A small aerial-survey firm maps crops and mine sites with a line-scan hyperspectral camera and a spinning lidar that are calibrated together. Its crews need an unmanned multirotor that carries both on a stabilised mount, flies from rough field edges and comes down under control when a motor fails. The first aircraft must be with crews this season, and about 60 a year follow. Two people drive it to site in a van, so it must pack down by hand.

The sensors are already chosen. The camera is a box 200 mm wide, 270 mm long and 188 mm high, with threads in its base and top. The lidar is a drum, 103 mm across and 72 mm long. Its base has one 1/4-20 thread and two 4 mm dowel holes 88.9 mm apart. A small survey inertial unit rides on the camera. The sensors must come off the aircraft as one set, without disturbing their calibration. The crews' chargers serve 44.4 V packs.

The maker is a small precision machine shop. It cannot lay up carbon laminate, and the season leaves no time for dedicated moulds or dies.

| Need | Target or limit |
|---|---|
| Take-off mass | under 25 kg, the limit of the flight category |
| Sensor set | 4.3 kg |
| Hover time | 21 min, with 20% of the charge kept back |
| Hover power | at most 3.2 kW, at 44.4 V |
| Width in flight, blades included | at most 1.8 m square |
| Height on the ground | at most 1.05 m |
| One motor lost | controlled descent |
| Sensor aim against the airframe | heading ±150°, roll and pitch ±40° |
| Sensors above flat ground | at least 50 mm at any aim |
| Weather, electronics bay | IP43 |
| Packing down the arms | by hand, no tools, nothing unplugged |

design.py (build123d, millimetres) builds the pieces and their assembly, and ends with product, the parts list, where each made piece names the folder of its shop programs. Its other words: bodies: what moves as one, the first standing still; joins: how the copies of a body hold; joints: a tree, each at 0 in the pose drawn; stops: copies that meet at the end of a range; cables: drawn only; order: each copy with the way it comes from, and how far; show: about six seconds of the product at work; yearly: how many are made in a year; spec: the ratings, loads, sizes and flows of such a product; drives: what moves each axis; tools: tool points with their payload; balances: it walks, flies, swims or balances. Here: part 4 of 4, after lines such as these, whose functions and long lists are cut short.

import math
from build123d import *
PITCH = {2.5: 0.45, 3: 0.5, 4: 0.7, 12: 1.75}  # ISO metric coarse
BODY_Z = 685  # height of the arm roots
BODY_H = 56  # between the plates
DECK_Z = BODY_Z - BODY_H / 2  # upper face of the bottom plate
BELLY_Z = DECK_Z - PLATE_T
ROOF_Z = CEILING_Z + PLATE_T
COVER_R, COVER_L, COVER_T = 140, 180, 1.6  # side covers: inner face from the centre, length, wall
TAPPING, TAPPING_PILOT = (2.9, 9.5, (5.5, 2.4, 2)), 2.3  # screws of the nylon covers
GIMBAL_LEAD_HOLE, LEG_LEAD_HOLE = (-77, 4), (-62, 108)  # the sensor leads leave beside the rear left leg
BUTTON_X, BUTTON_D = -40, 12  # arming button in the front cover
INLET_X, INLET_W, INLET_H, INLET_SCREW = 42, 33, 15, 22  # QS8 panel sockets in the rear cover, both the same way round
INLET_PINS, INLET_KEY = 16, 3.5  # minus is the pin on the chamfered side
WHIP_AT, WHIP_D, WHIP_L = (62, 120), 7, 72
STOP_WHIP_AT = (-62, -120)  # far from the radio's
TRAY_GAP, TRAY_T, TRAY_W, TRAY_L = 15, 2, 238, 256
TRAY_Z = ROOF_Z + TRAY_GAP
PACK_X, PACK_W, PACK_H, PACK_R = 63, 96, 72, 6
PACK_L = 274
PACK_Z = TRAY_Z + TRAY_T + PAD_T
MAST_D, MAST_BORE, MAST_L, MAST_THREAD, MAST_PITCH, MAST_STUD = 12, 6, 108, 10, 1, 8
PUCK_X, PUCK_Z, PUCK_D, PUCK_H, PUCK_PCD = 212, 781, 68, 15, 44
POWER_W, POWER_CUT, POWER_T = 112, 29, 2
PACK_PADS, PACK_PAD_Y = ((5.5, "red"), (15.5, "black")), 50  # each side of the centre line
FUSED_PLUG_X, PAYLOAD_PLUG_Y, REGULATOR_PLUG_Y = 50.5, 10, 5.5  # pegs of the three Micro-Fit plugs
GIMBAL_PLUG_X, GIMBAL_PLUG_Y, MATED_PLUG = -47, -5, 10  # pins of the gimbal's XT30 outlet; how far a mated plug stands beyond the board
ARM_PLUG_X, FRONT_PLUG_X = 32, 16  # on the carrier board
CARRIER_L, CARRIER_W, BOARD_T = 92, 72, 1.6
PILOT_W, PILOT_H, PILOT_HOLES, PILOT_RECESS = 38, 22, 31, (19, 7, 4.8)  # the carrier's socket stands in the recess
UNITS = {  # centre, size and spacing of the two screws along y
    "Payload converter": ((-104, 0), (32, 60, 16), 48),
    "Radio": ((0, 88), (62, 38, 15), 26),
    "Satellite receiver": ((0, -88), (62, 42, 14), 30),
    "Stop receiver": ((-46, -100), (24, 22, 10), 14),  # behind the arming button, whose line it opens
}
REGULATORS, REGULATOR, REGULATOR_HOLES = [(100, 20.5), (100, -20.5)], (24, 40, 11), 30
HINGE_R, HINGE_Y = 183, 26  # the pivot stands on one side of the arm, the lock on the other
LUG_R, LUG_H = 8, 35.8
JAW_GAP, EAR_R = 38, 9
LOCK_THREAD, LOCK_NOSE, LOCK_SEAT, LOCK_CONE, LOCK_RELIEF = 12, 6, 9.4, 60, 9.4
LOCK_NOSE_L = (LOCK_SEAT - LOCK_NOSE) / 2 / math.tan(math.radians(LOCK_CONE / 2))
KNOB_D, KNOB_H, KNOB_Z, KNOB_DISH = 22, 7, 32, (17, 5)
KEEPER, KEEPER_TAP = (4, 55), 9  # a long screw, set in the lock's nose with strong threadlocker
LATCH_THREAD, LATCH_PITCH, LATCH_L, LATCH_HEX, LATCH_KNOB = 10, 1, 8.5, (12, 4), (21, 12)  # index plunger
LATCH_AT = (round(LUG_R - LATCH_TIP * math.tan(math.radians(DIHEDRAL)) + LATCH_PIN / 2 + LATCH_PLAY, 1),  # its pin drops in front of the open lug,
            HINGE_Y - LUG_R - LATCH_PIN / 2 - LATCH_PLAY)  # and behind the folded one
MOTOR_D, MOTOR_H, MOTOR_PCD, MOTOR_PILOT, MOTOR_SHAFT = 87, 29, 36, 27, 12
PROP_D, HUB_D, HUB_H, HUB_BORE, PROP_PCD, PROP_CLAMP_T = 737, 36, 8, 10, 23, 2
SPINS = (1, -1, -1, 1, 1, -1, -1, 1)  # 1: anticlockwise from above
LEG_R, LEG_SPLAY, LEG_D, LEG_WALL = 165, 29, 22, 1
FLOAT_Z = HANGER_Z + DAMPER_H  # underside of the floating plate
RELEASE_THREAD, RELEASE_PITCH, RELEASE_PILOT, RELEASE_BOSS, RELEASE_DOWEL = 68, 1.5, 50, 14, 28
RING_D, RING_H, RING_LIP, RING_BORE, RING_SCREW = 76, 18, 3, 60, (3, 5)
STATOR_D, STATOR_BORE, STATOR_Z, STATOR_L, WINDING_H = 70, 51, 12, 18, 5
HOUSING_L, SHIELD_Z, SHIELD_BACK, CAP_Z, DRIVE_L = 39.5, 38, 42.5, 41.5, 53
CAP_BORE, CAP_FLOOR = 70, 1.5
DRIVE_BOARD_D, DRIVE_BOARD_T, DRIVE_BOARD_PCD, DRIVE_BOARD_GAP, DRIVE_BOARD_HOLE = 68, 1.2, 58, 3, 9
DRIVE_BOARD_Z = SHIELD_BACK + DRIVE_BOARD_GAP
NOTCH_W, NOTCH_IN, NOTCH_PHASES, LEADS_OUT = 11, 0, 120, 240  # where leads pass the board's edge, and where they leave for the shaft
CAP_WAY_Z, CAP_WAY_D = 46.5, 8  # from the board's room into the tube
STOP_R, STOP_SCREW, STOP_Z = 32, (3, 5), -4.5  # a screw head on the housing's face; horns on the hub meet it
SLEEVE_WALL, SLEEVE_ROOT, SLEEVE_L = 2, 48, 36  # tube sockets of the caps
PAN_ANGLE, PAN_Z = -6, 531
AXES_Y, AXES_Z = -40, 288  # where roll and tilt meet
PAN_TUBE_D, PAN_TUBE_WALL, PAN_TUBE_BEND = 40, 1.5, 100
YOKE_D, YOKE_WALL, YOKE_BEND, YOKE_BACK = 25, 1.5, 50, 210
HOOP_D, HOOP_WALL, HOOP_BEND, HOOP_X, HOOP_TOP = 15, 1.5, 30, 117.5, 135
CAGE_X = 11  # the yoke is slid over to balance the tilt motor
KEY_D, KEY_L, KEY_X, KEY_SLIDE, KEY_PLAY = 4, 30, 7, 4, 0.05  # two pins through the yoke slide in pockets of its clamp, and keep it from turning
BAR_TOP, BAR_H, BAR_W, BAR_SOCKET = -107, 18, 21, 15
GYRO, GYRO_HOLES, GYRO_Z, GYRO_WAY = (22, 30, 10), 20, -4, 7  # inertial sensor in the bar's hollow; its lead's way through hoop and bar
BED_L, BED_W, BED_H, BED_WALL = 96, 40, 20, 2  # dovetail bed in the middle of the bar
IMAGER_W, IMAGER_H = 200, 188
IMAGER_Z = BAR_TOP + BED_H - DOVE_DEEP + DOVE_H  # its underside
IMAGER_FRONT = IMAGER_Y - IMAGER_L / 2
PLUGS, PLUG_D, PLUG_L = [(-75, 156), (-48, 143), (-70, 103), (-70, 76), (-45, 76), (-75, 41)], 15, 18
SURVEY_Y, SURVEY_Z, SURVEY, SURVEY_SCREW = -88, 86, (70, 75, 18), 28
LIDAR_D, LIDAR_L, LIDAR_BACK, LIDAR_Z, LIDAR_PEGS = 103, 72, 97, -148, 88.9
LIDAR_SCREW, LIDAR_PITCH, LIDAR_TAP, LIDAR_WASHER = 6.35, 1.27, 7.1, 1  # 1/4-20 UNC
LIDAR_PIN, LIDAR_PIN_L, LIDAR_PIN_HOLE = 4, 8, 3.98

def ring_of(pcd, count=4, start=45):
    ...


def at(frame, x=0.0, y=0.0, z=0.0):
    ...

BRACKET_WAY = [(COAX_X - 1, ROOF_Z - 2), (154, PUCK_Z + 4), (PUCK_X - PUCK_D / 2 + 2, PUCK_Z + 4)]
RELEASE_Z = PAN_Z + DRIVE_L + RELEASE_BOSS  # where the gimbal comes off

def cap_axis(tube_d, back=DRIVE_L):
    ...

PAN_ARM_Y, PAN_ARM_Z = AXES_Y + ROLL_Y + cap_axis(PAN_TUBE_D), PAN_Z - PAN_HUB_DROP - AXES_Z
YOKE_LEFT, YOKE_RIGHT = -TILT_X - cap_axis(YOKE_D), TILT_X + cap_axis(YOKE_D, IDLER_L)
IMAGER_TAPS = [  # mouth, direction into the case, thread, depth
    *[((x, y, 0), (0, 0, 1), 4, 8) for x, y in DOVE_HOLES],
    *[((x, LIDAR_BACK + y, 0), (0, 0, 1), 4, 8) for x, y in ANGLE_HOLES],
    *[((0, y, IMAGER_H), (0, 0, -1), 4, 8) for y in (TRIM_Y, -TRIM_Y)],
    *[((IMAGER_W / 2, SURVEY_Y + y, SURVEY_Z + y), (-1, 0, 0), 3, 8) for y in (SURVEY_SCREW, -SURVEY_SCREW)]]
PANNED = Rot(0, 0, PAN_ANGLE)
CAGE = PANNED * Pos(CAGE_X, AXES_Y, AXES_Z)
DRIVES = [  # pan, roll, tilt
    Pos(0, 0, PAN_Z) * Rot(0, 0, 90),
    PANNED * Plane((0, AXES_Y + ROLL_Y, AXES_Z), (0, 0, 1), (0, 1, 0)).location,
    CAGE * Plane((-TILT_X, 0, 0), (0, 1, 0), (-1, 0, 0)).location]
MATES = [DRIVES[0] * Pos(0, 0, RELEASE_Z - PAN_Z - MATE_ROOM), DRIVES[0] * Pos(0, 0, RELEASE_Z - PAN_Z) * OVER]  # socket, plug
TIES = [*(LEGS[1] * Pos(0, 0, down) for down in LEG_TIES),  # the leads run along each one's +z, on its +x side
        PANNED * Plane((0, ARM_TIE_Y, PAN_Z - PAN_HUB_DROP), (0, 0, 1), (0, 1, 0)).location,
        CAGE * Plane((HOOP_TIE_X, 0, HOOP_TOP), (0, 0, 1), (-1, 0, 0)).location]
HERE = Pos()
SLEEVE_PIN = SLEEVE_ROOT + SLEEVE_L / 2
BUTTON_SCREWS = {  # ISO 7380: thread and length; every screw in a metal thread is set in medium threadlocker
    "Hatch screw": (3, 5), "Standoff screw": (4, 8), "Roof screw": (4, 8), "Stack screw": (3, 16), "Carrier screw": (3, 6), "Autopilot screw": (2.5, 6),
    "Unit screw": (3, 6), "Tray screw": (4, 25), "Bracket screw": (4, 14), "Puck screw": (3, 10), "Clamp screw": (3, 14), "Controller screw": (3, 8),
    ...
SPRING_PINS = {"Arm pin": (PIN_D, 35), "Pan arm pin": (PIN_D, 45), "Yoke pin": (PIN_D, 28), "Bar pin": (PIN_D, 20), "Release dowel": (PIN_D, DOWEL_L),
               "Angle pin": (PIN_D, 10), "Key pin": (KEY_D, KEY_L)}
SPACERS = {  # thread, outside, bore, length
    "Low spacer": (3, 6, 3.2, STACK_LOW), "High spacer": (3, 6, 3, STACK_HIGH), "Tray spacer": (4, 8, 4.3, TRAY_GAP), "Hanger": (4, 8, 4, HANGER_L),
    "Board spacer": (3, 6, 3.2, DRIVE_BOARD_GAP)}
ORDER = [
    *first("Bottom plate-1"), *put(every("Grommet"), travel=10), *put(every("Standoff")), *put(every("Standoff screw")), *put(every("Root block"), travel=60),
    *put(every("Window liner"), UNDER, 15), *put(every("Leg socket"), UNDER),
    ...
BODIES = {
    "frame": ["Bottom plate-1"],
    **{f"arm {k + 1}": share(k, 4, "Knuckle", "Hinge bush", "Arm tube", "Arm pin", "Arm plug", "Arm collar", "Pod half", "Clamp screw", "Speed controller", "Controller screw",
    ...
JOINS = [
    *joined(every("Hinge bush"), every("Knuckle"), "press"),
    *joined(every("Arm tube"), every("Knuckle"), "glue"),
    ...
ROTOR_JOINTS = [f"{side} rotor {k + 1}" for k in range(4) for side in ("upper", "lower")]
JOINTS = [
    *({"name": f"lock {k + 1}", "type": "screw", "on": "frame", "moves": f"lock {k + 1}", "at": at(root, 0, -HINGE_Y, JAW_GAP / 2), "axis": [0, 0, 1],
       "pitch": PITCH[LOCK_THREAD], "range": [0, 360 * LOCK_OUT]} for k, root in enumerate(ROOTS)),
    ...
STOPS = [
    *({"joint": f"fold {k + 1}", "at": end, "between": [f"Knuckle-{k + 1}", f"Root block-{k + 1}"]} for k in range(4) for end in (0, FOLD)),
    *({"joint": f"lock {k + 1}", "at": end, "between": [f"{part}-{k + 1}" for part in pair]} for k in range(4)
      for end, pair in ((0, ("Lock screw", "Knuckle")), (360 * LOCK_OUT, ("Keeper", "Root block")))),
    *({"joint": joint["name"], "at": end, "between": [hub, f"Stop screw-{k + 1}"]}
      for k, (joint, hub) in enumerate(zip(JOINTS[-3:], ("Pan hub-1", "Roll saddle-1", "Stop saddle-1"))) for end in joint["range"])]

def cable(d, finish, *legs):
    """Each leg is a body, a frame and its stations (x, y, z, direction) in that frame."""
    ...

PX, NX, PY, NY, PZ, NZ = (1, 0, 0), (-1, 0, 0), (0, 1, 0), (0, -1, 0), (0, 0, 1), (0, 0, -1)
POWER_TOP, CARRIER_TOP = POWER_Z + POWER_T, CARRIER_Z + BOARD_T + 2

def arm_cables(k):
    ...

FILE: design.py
def body_cables():
    run = lambda d, finish, *stations: cable(d, finish, ("frame", HERE, *stations))
    plug, inlet = COVER_R + COVER_T + 21, COVER_R + COVER_T - 14
    for s in (1, -1):
        for (pad, finish), off in zip(PACK_PADS, (-INLET_PINS / 2, INLET_PINS / 2)):  # minus toward +x on both inlets, so the left pair crosses on its way to the board
            x, over = s * INLET_X + off, 9 * (finish == "red")
            yield run(6, finish, (s * PACK_X + off, PACK_L / 2 - 2, PACK_Z + 30, PY), (x + s * 8, plug + 34, BODY_Z + 38, NZ), (x, plug, BODY_Z, NY))
            yield run(6, finish, (x, inlet, BODY_Z, NY), (s * pad, PACK_PAD_Y + 24, POWER_TOP + 24 + over, NY), (s * pad, PACK_PAD_Y, POWER_TOP, NZ))
        (x0, z0), (x1, z1), (x2, _) = BRACKET_WAY
        slope = (s * (x0 - x1), 0, z0 - z1)
        yield run(2.5, "black", (s * (x2 + 1), 0, z1, (-s, 0, 0)), (s * (x1 + 7), 0, z1, (-s, 0, 0)), (s * (x1 - 2.4), 0, z1 - 6.6, slope), (s * x0, 0, z0, slope),
                  (s * 100, -8, BODY_Z + 14, (-s, -0.6, 0)), (s * 50, -74, BODY_Z + 12, (-s, -0.6, -0.3)), (s * 20, -88, DECK_Z + 13, NZ))
        (x, y), mated = REGULATORS[s < 0], POWER_W / 2 + MATED_PLUG
        yield run(3, "black", (mated, s * REGULATOR_PLUG_Y, POWER_TOP + 2, PX), (x - REGULATOR[0] / 2, y / 2, DECK_Z + 6, PX))  # to a regulator, and on to the carrier
        yield run(3, "black", (x, y, DECK_Z + REGULATOR[2] - 1, PZ), (78, s * 12, CARRIER_TOP, NX), (CARRIER_L / 2, s * REGULATOR_PLUG_Y, CARRIER_TOP, NX))
    (x, _), (length, *_), _ = UNITS["Payload converter"]
    yield run(3, "black", (-POWER_W / 2 - MATED_PLUG, PAYLOAD_PLUG_Y, POWER_TOP + 2, NX), (x + length / 2, PAYLOAD_PLUG_Y + 8, POWER_TOP + 2, NX))  # to the payload converter
    yield run(2.5, "grey", (0, -POWER_W / 2, POWER_TOP + 2, NY), (0, -65, POWER_TOP + 13, PZ), (0, -48, CARRIER_TOP, PY), (0, -CARRIER_W / 2, CARRIER_TOP, PY))  # volts and amps
    yield run(3, "grey", (13, -84, DECK_Z + 13, PZ), (14, -62, CARRIER_TOP, PY), (FRONT_PLUG_X, -CARRIER_W / 2, CARRIER_TOP, PY))  # satellite receiver
    yield run(3, "grey", (0, 88, DECK_Z + 14, PZ), (0, 62, CARRIER_TOP + 4, NY), (0, CARRIER_W / 2, CARRIER_TOP, NY))  # radio
    yield run(2.5, "grey", (BUTTON_X, -COVER_R - COVER_T + 18, BODY_Z, PY), (-FRONT_PLUG_X, -CARRIER_W / 2, CARRIER_TOP, PY))  # arming button
    yield run(2.5, "black", (31, 95, DECK_Z + 8, PX), (52, 104, DECK_Z + 17, (1, 1.2, 0)), (*WHIP_AT, BELLY_Z + 7, NZ))
    yield run(2, "grey", (BUTTON_X, -COVER_R - COVER_T + 18, BODY_Z - 3, PY), (BUTTON_X, -107, DECK_Z + 9, NZ))  # stop receiver, in the button's line
    yield run(2.5, "black", (-54, -98, DECK_Z + 9, PZ), (-58, -109, DECK_Z + 20, (-0.35, -1, 0)), (*STOP_WHIP_AT, BELLY_Z + 7, NZ))


def tied(k, lead):
    """One of the three sensor leads where it passes a tie."""
    body, tube_d = (("frame", LEG_D), ("frame", LEG_D), ("pan link", PAN_TUBE_D), ("tilt link", HOOP_D))[k]
    out, across = ((3.6, -2.2), (3.6, 2.2), (7.5, 0))[lead]
    return body, TIES[k], (tube_d / 2 + out, across, 0, PZ)


def over_the_joints(lead):
    """From the leg to a tie on the pan arm, with slack to wind round the pan drive from stop to stop; then in a loop behind the imager, for roll and tilt, to the hoop."""
    off = 5 * lead
    sag = [[(-128, 100, 480, (0.3, -1, -0.3)), (-112, 0, 472, (0.3, -1, 0)), (-70, -34, 478, (1, 0.2, 0.3))],
           [(-134, 100, 484, (0.3, -1, -0.3)), (-118, -2, 476, (0.3, -1, 0)), (-70, -40, 482, (1, 0.2, 0.3))],
           [(-112, 70, 540, (0.3, -1, -0.2)), (-96, -20, 524, (0.3, -1, -0.2)), (-58, -56, 508, (1, 0.2, -0.2))]][lead]
    return [("frame", HERE, *sag), ("pan link", PANNED, (-44 - off, 12, 500 + off, (0.1, 1, 0.5)), (-22 - off / 2, 52, 526 + off / 2, (1, 0.8, 0.1))), tied(2, lead),
            ("pan link", PANNED, (-26 - off, 140, 522, (-0.6, 1, -0.4)), (-48 - off, 190 + off, 470, NZ), (-46 - off, 140, 428 - off, NY)),
            ("tilt link", CAGE, (-22 + off, 50, HOOP_TOP + 14, NY)), tied(3, lead)]


def gimbal_cables():
    board, (way_x, way_y) = DRIVE_BOARD_Z + DRIVE_BOARD_T + 1.2, GIMBAL_LEAD_HOLE
    fixed = ("frame", "pan link", "roll link")
    for k, drive in enumerate(DRIVES):
        for y in (-2, 0, 2):
            yield cable(1.6, "black", (fixed[k], drive * Rot(0, 0, NOTCH_PHASES), (31, y, STATOR_Z + STATOR_L + WINDING_H, PZ), (31, y, board - 5, PZ), (26, y, board, NX)))
    for y, finish in ((-2.1, "red"), (0, "grey"), (2.1, "black")):
        outlet = (-POWER_W / 2 - MATED_PLUG - 5, GIMBAL_PLUG_Y + y, POWER_TOP + 2.5, NX)
        source = [(-CARRIER_L / 2, 0, CARRIER_TOP, NX), (way_x, way_y, DECK_Z + 14, NZ)] if finish == "grey" else [outlet, (way_x - 5, way_y - 4 + y, DECK_Z + 13, PY)]
        yield cable(2, finish, ("frame", HERE, *source, (way_x, way_y + y, BELLY_Z, NZ), (way_x + 12, way_y + y, FLOAT_Z + 6, PX), (-12, y, FLOAT_Z + 9, PX), (0, y, FLOAT_Z - 4, NZ),
                                (0, y, RELEASE_Z + 4, NZ)))
        yield cable(2, finish, ("frame", MATES[0], (0, y, -4, NZ), (14, y, -6.5, PX)), ("frame", DRIVES[0], (27, y, board + 3.6, PX), (31, y, board + 1.6, NZ), (27, y, board, NX)))
        into_shaft = lambda k: (fixed[k], DRIVES[k] * Rot(0, 0, LEADS_OUT), (12, y, board, NX), (6.5, y, board, NX), (0, y, board - 6.5, NZ), (0, y, 30, NZ))
        into_cap = lambda k, d: (fixed[k], DRIVES[k], (SLEEVE_PIN, y + 5.5, cap_axis(d) + d / 8, NX),
                                 *((x, y / 2, CAP_WAY_Z + 1.2 - 0.85 * abs(y), NX) for x in (SLEEVE_ROOT - 2, CAP_BORE / 2)), (26, y, board, NX))
        knee, drop = PAN_ARM_Y - PAN_TUBE_BEND, PAN_TUBE_BEND * (1 - math.sqrt(0.5))
        yield cable(2, finish, into_shaft(0), ("pan link", PANNED * Pos(0, 0, AXES_Z), (y, 0, PAN_Z - AXES_Z - 8, NZ), (y + 5.5, 24, PAN_ARM_Z, PY), (y + 5.5, knee, PAN_ARM_Z, PY),
                    (y + 5.5, PAN_ARM_Y - drop, PAN_ARM_Z - drop, (0, 1, -1)), (y + 5.5, PAN_ARM_Y, PAN_ARM_Z - PAN_TUBE_BEND, NZ)), into_cap(1, PAN_TUBE_D))
        drop = YOKE_BEND * (1 - math.sqrt(0.5))
        yield cable(2, finish, into_shaft(1), ("roll link", CAGE, (-CAGE_X, YOKE_BACK + 13, -y, NY), (-CAGE_X - KEY_X, YOKE_BACK + 6, -y, NX), (YOKE_LEFT + YOKE_BEND, YOKE_BACK, -y, NX),
                    (YOKE_LEFT + drop, YOKE_BACK - drop, -y, (-1, -1, 0)), (YOKE_LEFT, YOKE_BACK - YOKE_BEND, -y - 4, NY)), into_cap(2, YOKE_D))
    under = BAR_TOP - BAR_H  # the gyro's lead: through the tilt shaft, down the hoop and along the bar
    yield cable(2, "grey", ("roll link", DRIVES[2] * Rot(0, 0, LEADS_OUT), (12, 0, board, NX), (6.5, 0, board, NX), (0, 0, board - 6.5, NZ), (0, 0, 30, NZ)),
                ("tilt link", CAGE, (-HOOP_X - 7, 0, 0, PX), (-HOOP_X + 1, 0, -8, NZ), (-HOOP_X + 3.7, 0, BAR_TOP - BAR_SOCKET / 2 + 4, NZ),
                 (-HOOP_X, 0, under + 6, NZ), (-HOOP_X, 0, under, NZ), (-HOOP_X + 8, 0, under - 7, PX),
                 (-85, 0, under + 4, (1, 0, 0.4)), (-45, -6, BAR_TOP - 8, PX), (-GYRO[1] / 2, 7 - BED_W / 2, BAR_TOP + GYRO_Z, PX)))
    tip = lambda n: (PLUGS[n][0], IMAGER_FRONT - PLUG_L, IMAGER_Z + PLUGS[n][1])
    hole = lambda x, y: [(LEG_LEAD_HOLE[0] + x, LEG_LEAD_HOLE[1] + y, z, NZ) for z in (DECK_Z + 3, BELLY_Z - 12)]
    yield cable(4.5, "black", ("frame", HERE, (-100, 22, DECK_Z + 15, PZ), (-74, 78, DECK_Z + 30, PY), *hole(-2, 0)), tied(0, 0), tied(1, 0), *over_the_joints(0),
                ("tilt link", CAGE, (-84, -24, HOOP_TOP + 8, NY), (-30, -84, 122, (1, -0.6, 0)), (22, -130, 118, NY), (0, -172, 96, (-1, -0.6, -0.8)), (-40, -190, 68, (-0.6, 0.3, -0.5)), (*tip(1), PY)))
    yield cable(4, "black", ("frame", HERE, (-22, 95, DECK_Z + 14, PZ), (-42, 104, DECK_Z + 30, NX), *hole(2.4, 0)), tied(0, 1), tied(1, 1), *over_the_joints(1),
                ("tilt link", CAGE, (-112, -14, HOOP_TOP + 12, (-1, -0.8, -0.3)), (-145, -100, 106, (-0.3, -1, -0.7)), (-135, -180, 66, (1, -1, -0.3)), (-90, -190, 70, (1, 0.4, 0.2)), (*tip(0), PY)))
    yield cable(1.8, "black", ("frame", HERE, (0, 0, TRAY_Z + TRAY_T + MAST_L + 10, NZ), (0, 0, TRAY_Z - 3, NZ), (-6, 6, ROOF_Z + 3, (-0.5, 1, 0)), (-9, 120, ROOF_Z + 3, PY), (-14, 150, ROOF_Z + 2, (-0.3, 1, -0.4)),
                               (-14, 166, BODY_Z, NZ), (-70, 158, BELLY_Z - 25, (-1, 0, -0.8))), tied(0, 2), *over_the_joints(2),
                ("tilt link", CAGE, (-88, -30, HOOP_TOP + 12, NY), (-80, -130, 116, (0, -1, -0.3)), (-88, -180, 60, NZ), (-76, -182, 24, (0.6, 0.4, -0.5)), (*tip(2), PY)))
    yield cable(4, "black", ("tilt link", CAGE, (*tip(3), NY), (-66, -182, -28, NZ), (-45, -140, IMAGER_Z - 7, (1, 0.4, -0.2)), (85, -132, IMAGER_Z - 6, PX),
                             (IMAGER_W / 2 + 9, SURVEY_Y - 20, IMAGER_Z + 20, PZ), (IMAGER_W / 2 + 9, SURVEY_Y - 16, IMAGER_Z + SURVEY_Z - SURVEY[1] / 2, PZ)))
    yield cable(4, "black", ("tilt link", CAGE, (*tip(5), NY), (-88, -182, -66, (-0.4, 0, -1)), (-112, -100, -125, (0, 1, -0.5)), (-112, -10, -152, (0.3, 1, 0)),
                             (-78, 70, -134, (1, 0.8, 0)), (-LIDAR_D / 2, LIDAR_BACK - 10, LIDAR_Z, PX)))


def made(name, material, finish, **more):
    return {name: {"folder": name.lower().replace(" ", "_"), "material": material, "finish": finish, **more}}


def bought(what, *parts):
    """The parts of one unit as sold: name, material, finish, grams, and threads if it has any."""
    return {name: {"bought": what, "material": material, "finish": finish, "grams": grams, **({"threads": threads[0]} if threads else {})}
            for name, material, finish, grams, *threads in parts}


def thread(d, start, end, male=False, pitch=None):
    return {"male": male, "d": d, "pitch": pitch or PITCH[d], "from": list(start), "to": list(end)}


def taps(d, points, start, end):
    return [thread(d, (x, y, start), (x, y, end)) for x, y in points]


def case(name, what, grams, holes):
    return bought(what, (name, "aluminium", "black anodised", grams, taps(3, [(0, holes / 2), (0, -holes / 2)], 0, 6)))


HARD, SOFT, BLACK = "aluminium 7075-T6", "aluminium 6061-T6", "black anodised"
PIECES = {
    **{k: v for name in ("Bottom plate", "Top plate", "Hatch", "Tray", "Hanger plate", "Floating plate", "Knuckle", "Arm tube", "Leg socket", "Leg", "Drive shaft")
       for k, v in made(name, HARD, BLACK).items()},
    **{k: v for name in ("Standoff", "Mast", "Pod half", "Propeller clamp", "Release post", "Drive housing", "End shield", "Roll cap", "Tilt cap", "Pan hub",
                         "Roll saddle", "Roll strap", "Idler housing", "Idler stub", "Idler cover", "Stop saddle", "Tilt saddle", "Tilt strap", "Bottom bar", "Top post",
                         "Pan arm", "Yoke", "Hoop", "Lidar bracket")
       for k, v in made(name, SOFT, BLACK).items()},
    **{k: v for name in ("Front cover", "Side cover", "Rear cover", "Antenna bracket", "Arm collar", "Window liner") for k, v in made(name, "PA12", "black plastic").items()},
    **{k: v for name in ("Power board", "Carrier board", "Light board", "Drive board") for k, v in made(name, "FR4", "green").items()},
    **made("Dovetail plate", SOFT, "aluminium"),
    **made("Light lens", "resin", "#2fd070 plastic"),
    **made("Grip pad", "rubber EPDM", "black rubber"),
    **made("Pivot pin", "stainless steel 420", "stainless steel"),
    **made("Lock screw", "stainless steel 303", "stainless steel", threads=[thread(LOCK_THREAD, (0, 0, 1.5), (0, 0, KNOB_Z - LUG_H / 2 - 3), True),
                                                                              *taps(KEEPER[0], [(0, 0)], -LOCK_NOSE_L, KEEPER_TAP - LOCK_NOSE_L)]),
    **made("Root block", HARD, BLACK, threads=taps(LOCK_THREAD, [(0, -HINGE_Y)], BODY_H / 2, JAW_GAP / 2)
           + [thread(LATCH_THREAD, (*LATCH_AT, BODY_H / 2), (*LATCH_AT, JAW_GAP / 2), pitch=LATCH_PITCH)]),
    **made("Pan cap", SOFT, BLACK, threads=[thread(RELEASE_THREAD, (0, 0, DRIVE_L + RELEASE_BOSS), (0, 0, DRIVE_L + 4), True, RELEASE_PITCH)]),
    **made("Release ring", SOFT, BLACK, threads=[thread(RELEASE_THREAD, (0, 0, RING_LIP - RING_H), (0, 0, -4), False, RELEASE_PITCH)]),
    **bought("brushless outrunner motor 8110, 100 KV, 48 V, 1.5 N m, 30 A peak",
             ("Motor base", "aluminium 7075", BLACK, 43, taps(4, ring_of(MOTOR_PCD), 0, 6)), ("Motor windings", "copper on silicon steel", "#4a2a1a paint", 122),
             ("Motor bearing", "bearing steel", "steel", 9), ("Motor bell", "aluminium and steel", BLACK, 54, taps(3, ring_of(PROP_PCD), MOTOR_H, MOTOR_H - 5)),
             ("Motor magnets", "neodymium magnet", "nickel", 32)),
    **bought("carbon propeller 29 x 9.5, anticlockwise", ("Propeller CCW", "carbon fibre", "#26262a plastic", 100)),
    **bought("carbon propeller 29 x 9.5, clockwise", ("Propeller CW", "carbon fibre", "#26262a plastic", 100)),
    **bought("potted brushless speed controller 12S 60 A, 100 A peak, pulse input, CAN telemetry, 5 V light output", ("Speed controller", "aluminium", BLACK, 42)),
    **bought("lithium polymer battery pack 12S 44.4 V 16 Ah, cased, with protection, balancer and thermistor",
             ("Pack", "lithium polymer cells", "#1c1c22 plastic", 3995), ("Pack gauge", "polycarbonate", "#a8a8b0 plastic", 5)),
    **bought("hook-and-loop strap 25 x 450", ("Strap", "fabric", "black fabric", 10)),
    **bought("QS8 panel socket, 110 A, 180 A for seconds", ("Inlet", "PA6 and brass", "black plastic", 18)),
    **bought("QS8-S anti-spark plug, 110 A, 180 A for seconds", ("Pack plug", "PA6 and brass", "black plastic", 20)),
    **bought("XT60PW right-angle board connector with plug, 60 A", ("Outlet", "PA6 and brass", "yellow plastic", 6)),
    **case("Payload converter", "DC converter 36-60 V to 24 V 5 A", 48, UNITS["Payload converter"][2]),
    **case("Radio", "radio modem 2.4 GHz 1 W, 5 V, serial and Ethernet", 50, UNITS["Radio"][2]),
    **case("Satellite receiver", "dual-antenna RTK satellite receiver, 5 V, serial", 45, UNITS["Satellite receiver"][2]),
    **case("Stop receiver", "remote-stop receiver 868/915 MHz, coded, 5 V, normally closed contact, with hand-held sender", 10, UNITS["Stop receiver"][2]),
    **case("Regulator", "DC converter 14-60 V to 5.3 V 5 A", 18, REGULATOR_HOLES),
    **case("Gyro", "gimbal inertial sensor, three gyros and accelerometers, CAN with 120 ohm end, 10-60 V", 12, GYRO_HOLES),
    **bought("blind-mate flange socket, 2 x 15 A and 2 signal contacts, with leads", ("Release socket", "PBT and brass", "black plastic", 8)),
    **bought("blind-mate flange plug, 2 x 15 A and 2 signal contacts, with leads", ("Release plug", "PBT and brass", "black plastic", 8)),
    **bought("mini index plunger M10x1, pin 5, travel 5, with rest position",
             ("Latch body", "stainless steel 303", "stainless steel", 6.5, [thread(LATCH_THREAD, (0, 0, 0), (0, 0, -LATCH_L), True, LATCH_PITCH)]),
             ("Latch pin", "steel pin, hardened, with a pa6 knob", "black plastic", 6.5)),
    **bought("autopilot module with three damped inertial units, 5 V",
             ("Autopilot", "aluminium", "orange anodised", 35, taps(2.5, ring_of(PILOT_HOLES * math.sqrt(2)), 0, 6))),
    **bought("sealed push button for a 12 mm hole, black, latching, 2 A",
             ("Arming button", "aluminium", BLACK, 4, [thread(BUTTON_D, (0, 0, 0), (0, 0, -12), True, 0.75)]),
             ("Button nut", "nickel brass", "nickel", 1.1, [thread(BUTTON_D, (0, 0, 0), (0, 0, 3), False, 0.75)])),
    **bought("helical satellite antenna 36 x 92", ("Survey antenna", "ASA", "#22242c plastic", 45, [thread(MAST_THREAD, (0, 0, 0), (0, 0, MAST_STUD + 2), False, MAST_PITCH)])),
    **bought("patch satellite antenna 68 x 15", ("Puck antenna", "ASA", "black plastic", 50, taps(3, [(x, -y) for x, y in ring_of(PUCK_PCD, 3, 0)], 0, 6))),
    **bought("whip antenna 2.4 GHz, bulkhead", ("Whip", "TPE", "black plastic", 7, [thread(6, (0, 0, 0), (0, 0, 7), True, 1)])),
    **bought("whip antenna 868/915 MHz, bulkhead", ("Stop whip", "TPE", "black plastic", 7, [thread(6, (0, 0, 0), (0, 0, 7), True, 1)])),
    **bought("rubber ferrule for 22 mm tube", ("Foot", "rubber", "black rubber", 7)),
    **bought("hollow silicone vibration mount 18 x 15 M4, two tapped holes, 7 N/mm",
             ("Damper", "silicone, 40 shore a", "black rubber", 0.9), ("Damper plate", "aluminium", BLACK, 1.2, taps(4, [(0, 0)], 0, 4))),
    **bought("frameless torque motor 70 x 18, bore 40, 1.25 N m, gimbal winding 48 V 1.4 A, 11.6 ohms",
             ("Stator stack", "laminated silicon steel", "steel", 160.6), ("Stator windings", "copper, potted", "copper", 110),
             ("Drive rotor", "steel ring with neodymium magnets", "nickel", 112.5)),
    **bought("thin section bearing 30 x 42 x 7, radial, 2.9 kN",
             ("Front outer ring", "bearing steel", "ground steel", 12), ("Front inner ring", "bearing steel", "ground steel", 10.2),
             ("Front balls", "steel balls in a brass cage", "brass", 2.8)),
    "Rear outer ring": {"bought": "BEARING 6903"},
    "Rear inner ring": {"bought": "BEARING 6903"},
    "Wave spring": {"bought": "wave spring washer for bearing 6903, 29.6 x 25.4 x 0.3, 40 N", "material": "spring steel", "finish": "bright steel", "grams": 0.43, "flexible": True},
    **bought("ring magnet 15 x 10 x 5, magnetised across, neodymium", ("Encoder magnet", "neodymium magnet", "nickel", 3.68)),
    **bought("rubber plug for a 38 mm bore", ("Hub plug", "rubber", "black rubber", 5)),
    **bought("push-in wiring grommet, 14 hole, 10 bore", ("Grommet", "rubber", "black rubber", 0.9)),
    **bought("silicone sleeve, 1 wall, for a 10 mm bore", ("Shaft liner", "silicone", "white rubber", 1.4)),
    **bought("silicone sleeve, 1 wall, for an 8 mm bore", ("Cap liner", "silicone", "white rubber", 0.3)),
    **bought("silicone sleeve, 1 wall, for a 7 mm bore", ("Hoop liner", "silicone", "white rubber", 0.07)),
    **bought("slit foam cable plug for a 12 mm bore", ("Hoop plug", "foam", "black foam", 0.13)),
    **bought("slit foam cable plug for a 28 mm bore", ("Arm plug", "foam", "black foam", 0.9)),
    **bought("self-adhesive EPDM foam tape 4 x 2", ("Hatch seal", "foam", "black foam", 0.7)),
    **{k: v for name, length, grams in (("Leg tie", 160, 0.9), ("Arm tie", 200, 1.2), ("Hoop tie", 120, 0.7))
       for k, v in bought(f"cable tie {length} x 4.8, releasable", (name, "PA6", "black plastic", grams)).items()},
    **bought("serrated lock washer 1/4, 12 x 1", ("Lidar washer", "spring steel", "blackened steel", 0.6)),
    **bought("flanged plain bush 8 x 10 x 7.5, flange 15, plastic", ("Hinge bush", "filled pa6 with solid lubricant", "dark grey plastic", 0.45)),
    **bought("line-scan hyperspectral camera with recorder, 24 V 50 W",
             ("Imager", "aluminium", "#c4c4cc paint", 900, [thread(d, mouth, Vector(mouth) + Vector(into) * depth) for mouth, into, d, depth in IMAGER_TAPS]),
             ("Imager optics", "aluminium and glass", BLACK, 1200), ("Imager recorder", "aluminium and electronics", "aluminium", 1050),
             ("Imager fan", "PBT", "black plastic", 40), ("Imager window", "glass", "#203040 plastic", 10)),
    **bought("push-pull circular cable plug, size 1", ("Sensor plug", "brass", BLACK, 9)),
    **bought("survey inertial unit with satellite receiver, 24 V 5 W", ("Survey unit", "aluminium", BLACK, 150)),
    **bought("16-channel spinning lidar 103 x 72, 24 V 8 W",
             ("Lidar", "aluminium", "#9c9ca4 paint", 790, [thread(LIDAR_SCREW, (0, 0, 0), (0, 0, LIDAR_TAP), False, LIDAR_PITCH)]), ("Lidar window", "polycarbonate", "#14202c plastic", 40)),
    **bought("button head screw 1/4-20 x 3/8", ("Lidar screw", "stainless steel 304", "stainless steel", 3.5, [thread(LIDAR_SCREW, (0, 0, 0), (0, 0, -9.5), True, LIDAR_PITCH)])),
    **{name: {"bought": f"ISO7380 M{d}x{length}", "finish": "blackened steel"} for name, (d, length) in BUTTON_SCREWS.items()},
    **{name: {"bought": f"slotted spring pin ISO 8752 {d} x {length}", "material": "stainless spring steel", "finish": "stainless steel", "grams": round(0.0038 * d ** 2 * length, 1)}
       for name, (d, length) in SPRING_PINS.items()},
    **{name: {"bought": f"aluminium round spacer M{d} x {length}, {'threaded' if bore == d else 'plain'}, outside {outside}", "material": "aluminium", "finish": BLACK,
              "grams": round(0.0021 * (outside ** 2 - bore ** 2) * length, 2), **({"threads": taps(d, [(0, 0)], 0, length)} if bore == d else {})}
       for name, (d, outside, bore, length) in SPACERS.items()},
    **{name: {"bought": f"TAPPING {TAPPING[0]}x{TAPPING[1]}", "finish": "blackened steel"} for name in ("Inlet screw", "Cover screw")},
    "Keeper": {"bought": "ISO4762 M{}x{}".format(*KEEPER), "finish": "blackened steel"},
    "Stop screw": {"bought": "ISO4762 M{}x{}".format(*STOP_SCREW), "finish": "blackened steel"},
    "Lidar pin": {"bought": f"ISO2338 {LIDAR_PIN}x{LIDAR_PIN_L}"},
    "Dovetail screw": {"bought": "ISO4026 M4x20"},
    "Whip nut": {"bought": "ISO4035 M6"},
    "Mast nut": {"bought": "ISO4035 M10x1"},
    "Leg nut": {"bought": "ISO10511 M4"},
    "Pivot clip": {"bought": "DIN6799 6"},
    "Ring screw": {"bought": "ISO4026 M3x5"},
    "Hatch nut": {"bought": "CLINCH M3"},
    "Tilt strap screw": {"bought": "ISO4017 M3x16", "finish": "blackened steel"}}  # a spanner reaches these beside the imager, where no key would


def spun(turns):
    return {name: 360 * turns * spin for name, spin in zip(ROTOR_JOINTS, SPINS)}


product = {
    "name": "Coaxial eight-rotor survey drone",
    "yearly": 60,
    "pieces": PIECES,
    "bodies": BODIES,
    "joins": JOINS,
    "joints": JOINTS,
    "stops": STOPS,
    # Hover asks 1.2 N m of each rotor at 2570 rpm, 80% of its rating; six that carry all ask 1.6. At full speed a propeller takes 2.5 N m, and eight lift 1.9 times the weight.
    "drives": [
        *({"joint": name, "by": [f"Motor windings-{i + 1}", f"Motor magnets-{i + 1}"], "rated": 1.5, "peak": 2.5, "speed": 22250, "brake": False} for i, name in enumerate(ROTOR_JOINTS)),
        *({"joint": name, "by": [f"Stator stack-{k + 1}", f"Drive rotor-{k + 1}"], "rated": 1.25, "peak": 3, "speed": speed, "brake": False}
          for k, (name, speed) in enumerate((("pan", 150), ("roll", 100), ("tilt", 100))))],
    "tools": [{"on": "Dovetail plate-1", "at": at(CAGE), "payload_kg": 4.3}],
    "balances": True,
    # Rails
    #   44.4 V (50.4 full): two 12S 16 Ah packs in parallel, QS8 plugs, 8 AWG to the power board; 72 A in hover, 215 A at full speed, 240 A at most.
    #   Gimbal: the same 44.4 V through a 10 A fuse and an XT30 outlet; 1.5 A with all three motors at their rating, 8.8 A at their peak.
    #   24 V 5 A: payload converter, fused on the power board, for the sensors alone (63 W).
    #   5.3 V 5 A twice: two regulators, fused there too, joined by diodes on the carrier board; radio, satellite receiver and stop receiver have a fuse each.
    # Loads
    #   Rotor motors 1-8: each from the 60 A controller in its pod half by three phase leads; each controller from an XT60 outlet by a 14 AWG pair (30 A peak).
    #   Controllers: one lead an arm from the carrier board, with a pulse line of its own for each controller; its CAN pair, at 250 kbit/s, only reports.
    #   Both CAN buses have a TVS array at each plug where they leave the carrier board.
    #   Lights: 5 V from the upper controller.
    #   Pan, roll and tilt motors: each from its drive board (1.4 A, 3.4 A peak), which measures each phase's current and its own heat; two Hall sensors read the shaft's magnet.
    #   The motor's plug (two 2.5 A contacts a phase) is of a finer pitch than the supply's two, so that no lead fits another's socket.
    #   Supply, return and CAN pass the connector in the quick release (15 A) to the pan board (two 6.5 A contacts a pole),
    #   and go on through the hollow shafts and the tubes to roll and tilt (5.9 A at most).
    #   Gyro: on the same supply and bus, at its end. The three boards hold the sensors still by it; the autopilot sends only the aim.
    #   Autopilot, radio, satellite receiver, current and voltage sense, arming button: plugs on the carrier board. Antennas: coaxial leads.
    #   Imager: 24 V, Ethernet and antenna leads down the rear left leg, by way of the pan arm and the hoop; it feeds the inertial unit and the lidar.
    #   Stop: the arming button shuts the gate of all eight pulse lines and silences the gimbal's bus, whatever the autopilot does; controllers and
    #   drive boards switch off when their commands cease. The radio's motor stop goes through the autopilot.
    #   The stop receiver is fed over the button's lead; its contact lies in the button's line, opens only on a coded command, and then stays open until the packs are unplugged. The pack plugs isolate.
    "cables": [*(c for k in range(4) for c in arm_cables(k)), *body_cables(), *gimbal_cables()],
    "order": ORDER,
    "show": [
        {"move": spun(2), "seconds": 1, "steady": True},
        {"move": {**spun(5), "tilt": 30}, "seconds": 1, "steady": True},
        {"move": {**spun(8), "tilt": -30, "pan": 40}, "seconds": 1.2, "steady": True},
        {"move": {**spun(11), "tilt": 0, "roll": 30}, "seconds": 1, "steady": True},
        {"move": {**spun(14), "roll": -30, "pan": -40}, "seconds": 1.2, "steady": True},
        {"move": {**spun(17), "roll": 0, "pan": 0}, "seconds": 1, "steady": True}],
    # Hover takes 2580 W at the shafts, 3110 W with motors and controllers, and 90 W for all else; 80% of the packs' 1421 Wh last 21 minutes.
    "spec": {"grams": 24920, "volts": 44.4, "watts": 3200, "run_hours": 0.35, "ip": 43},
}
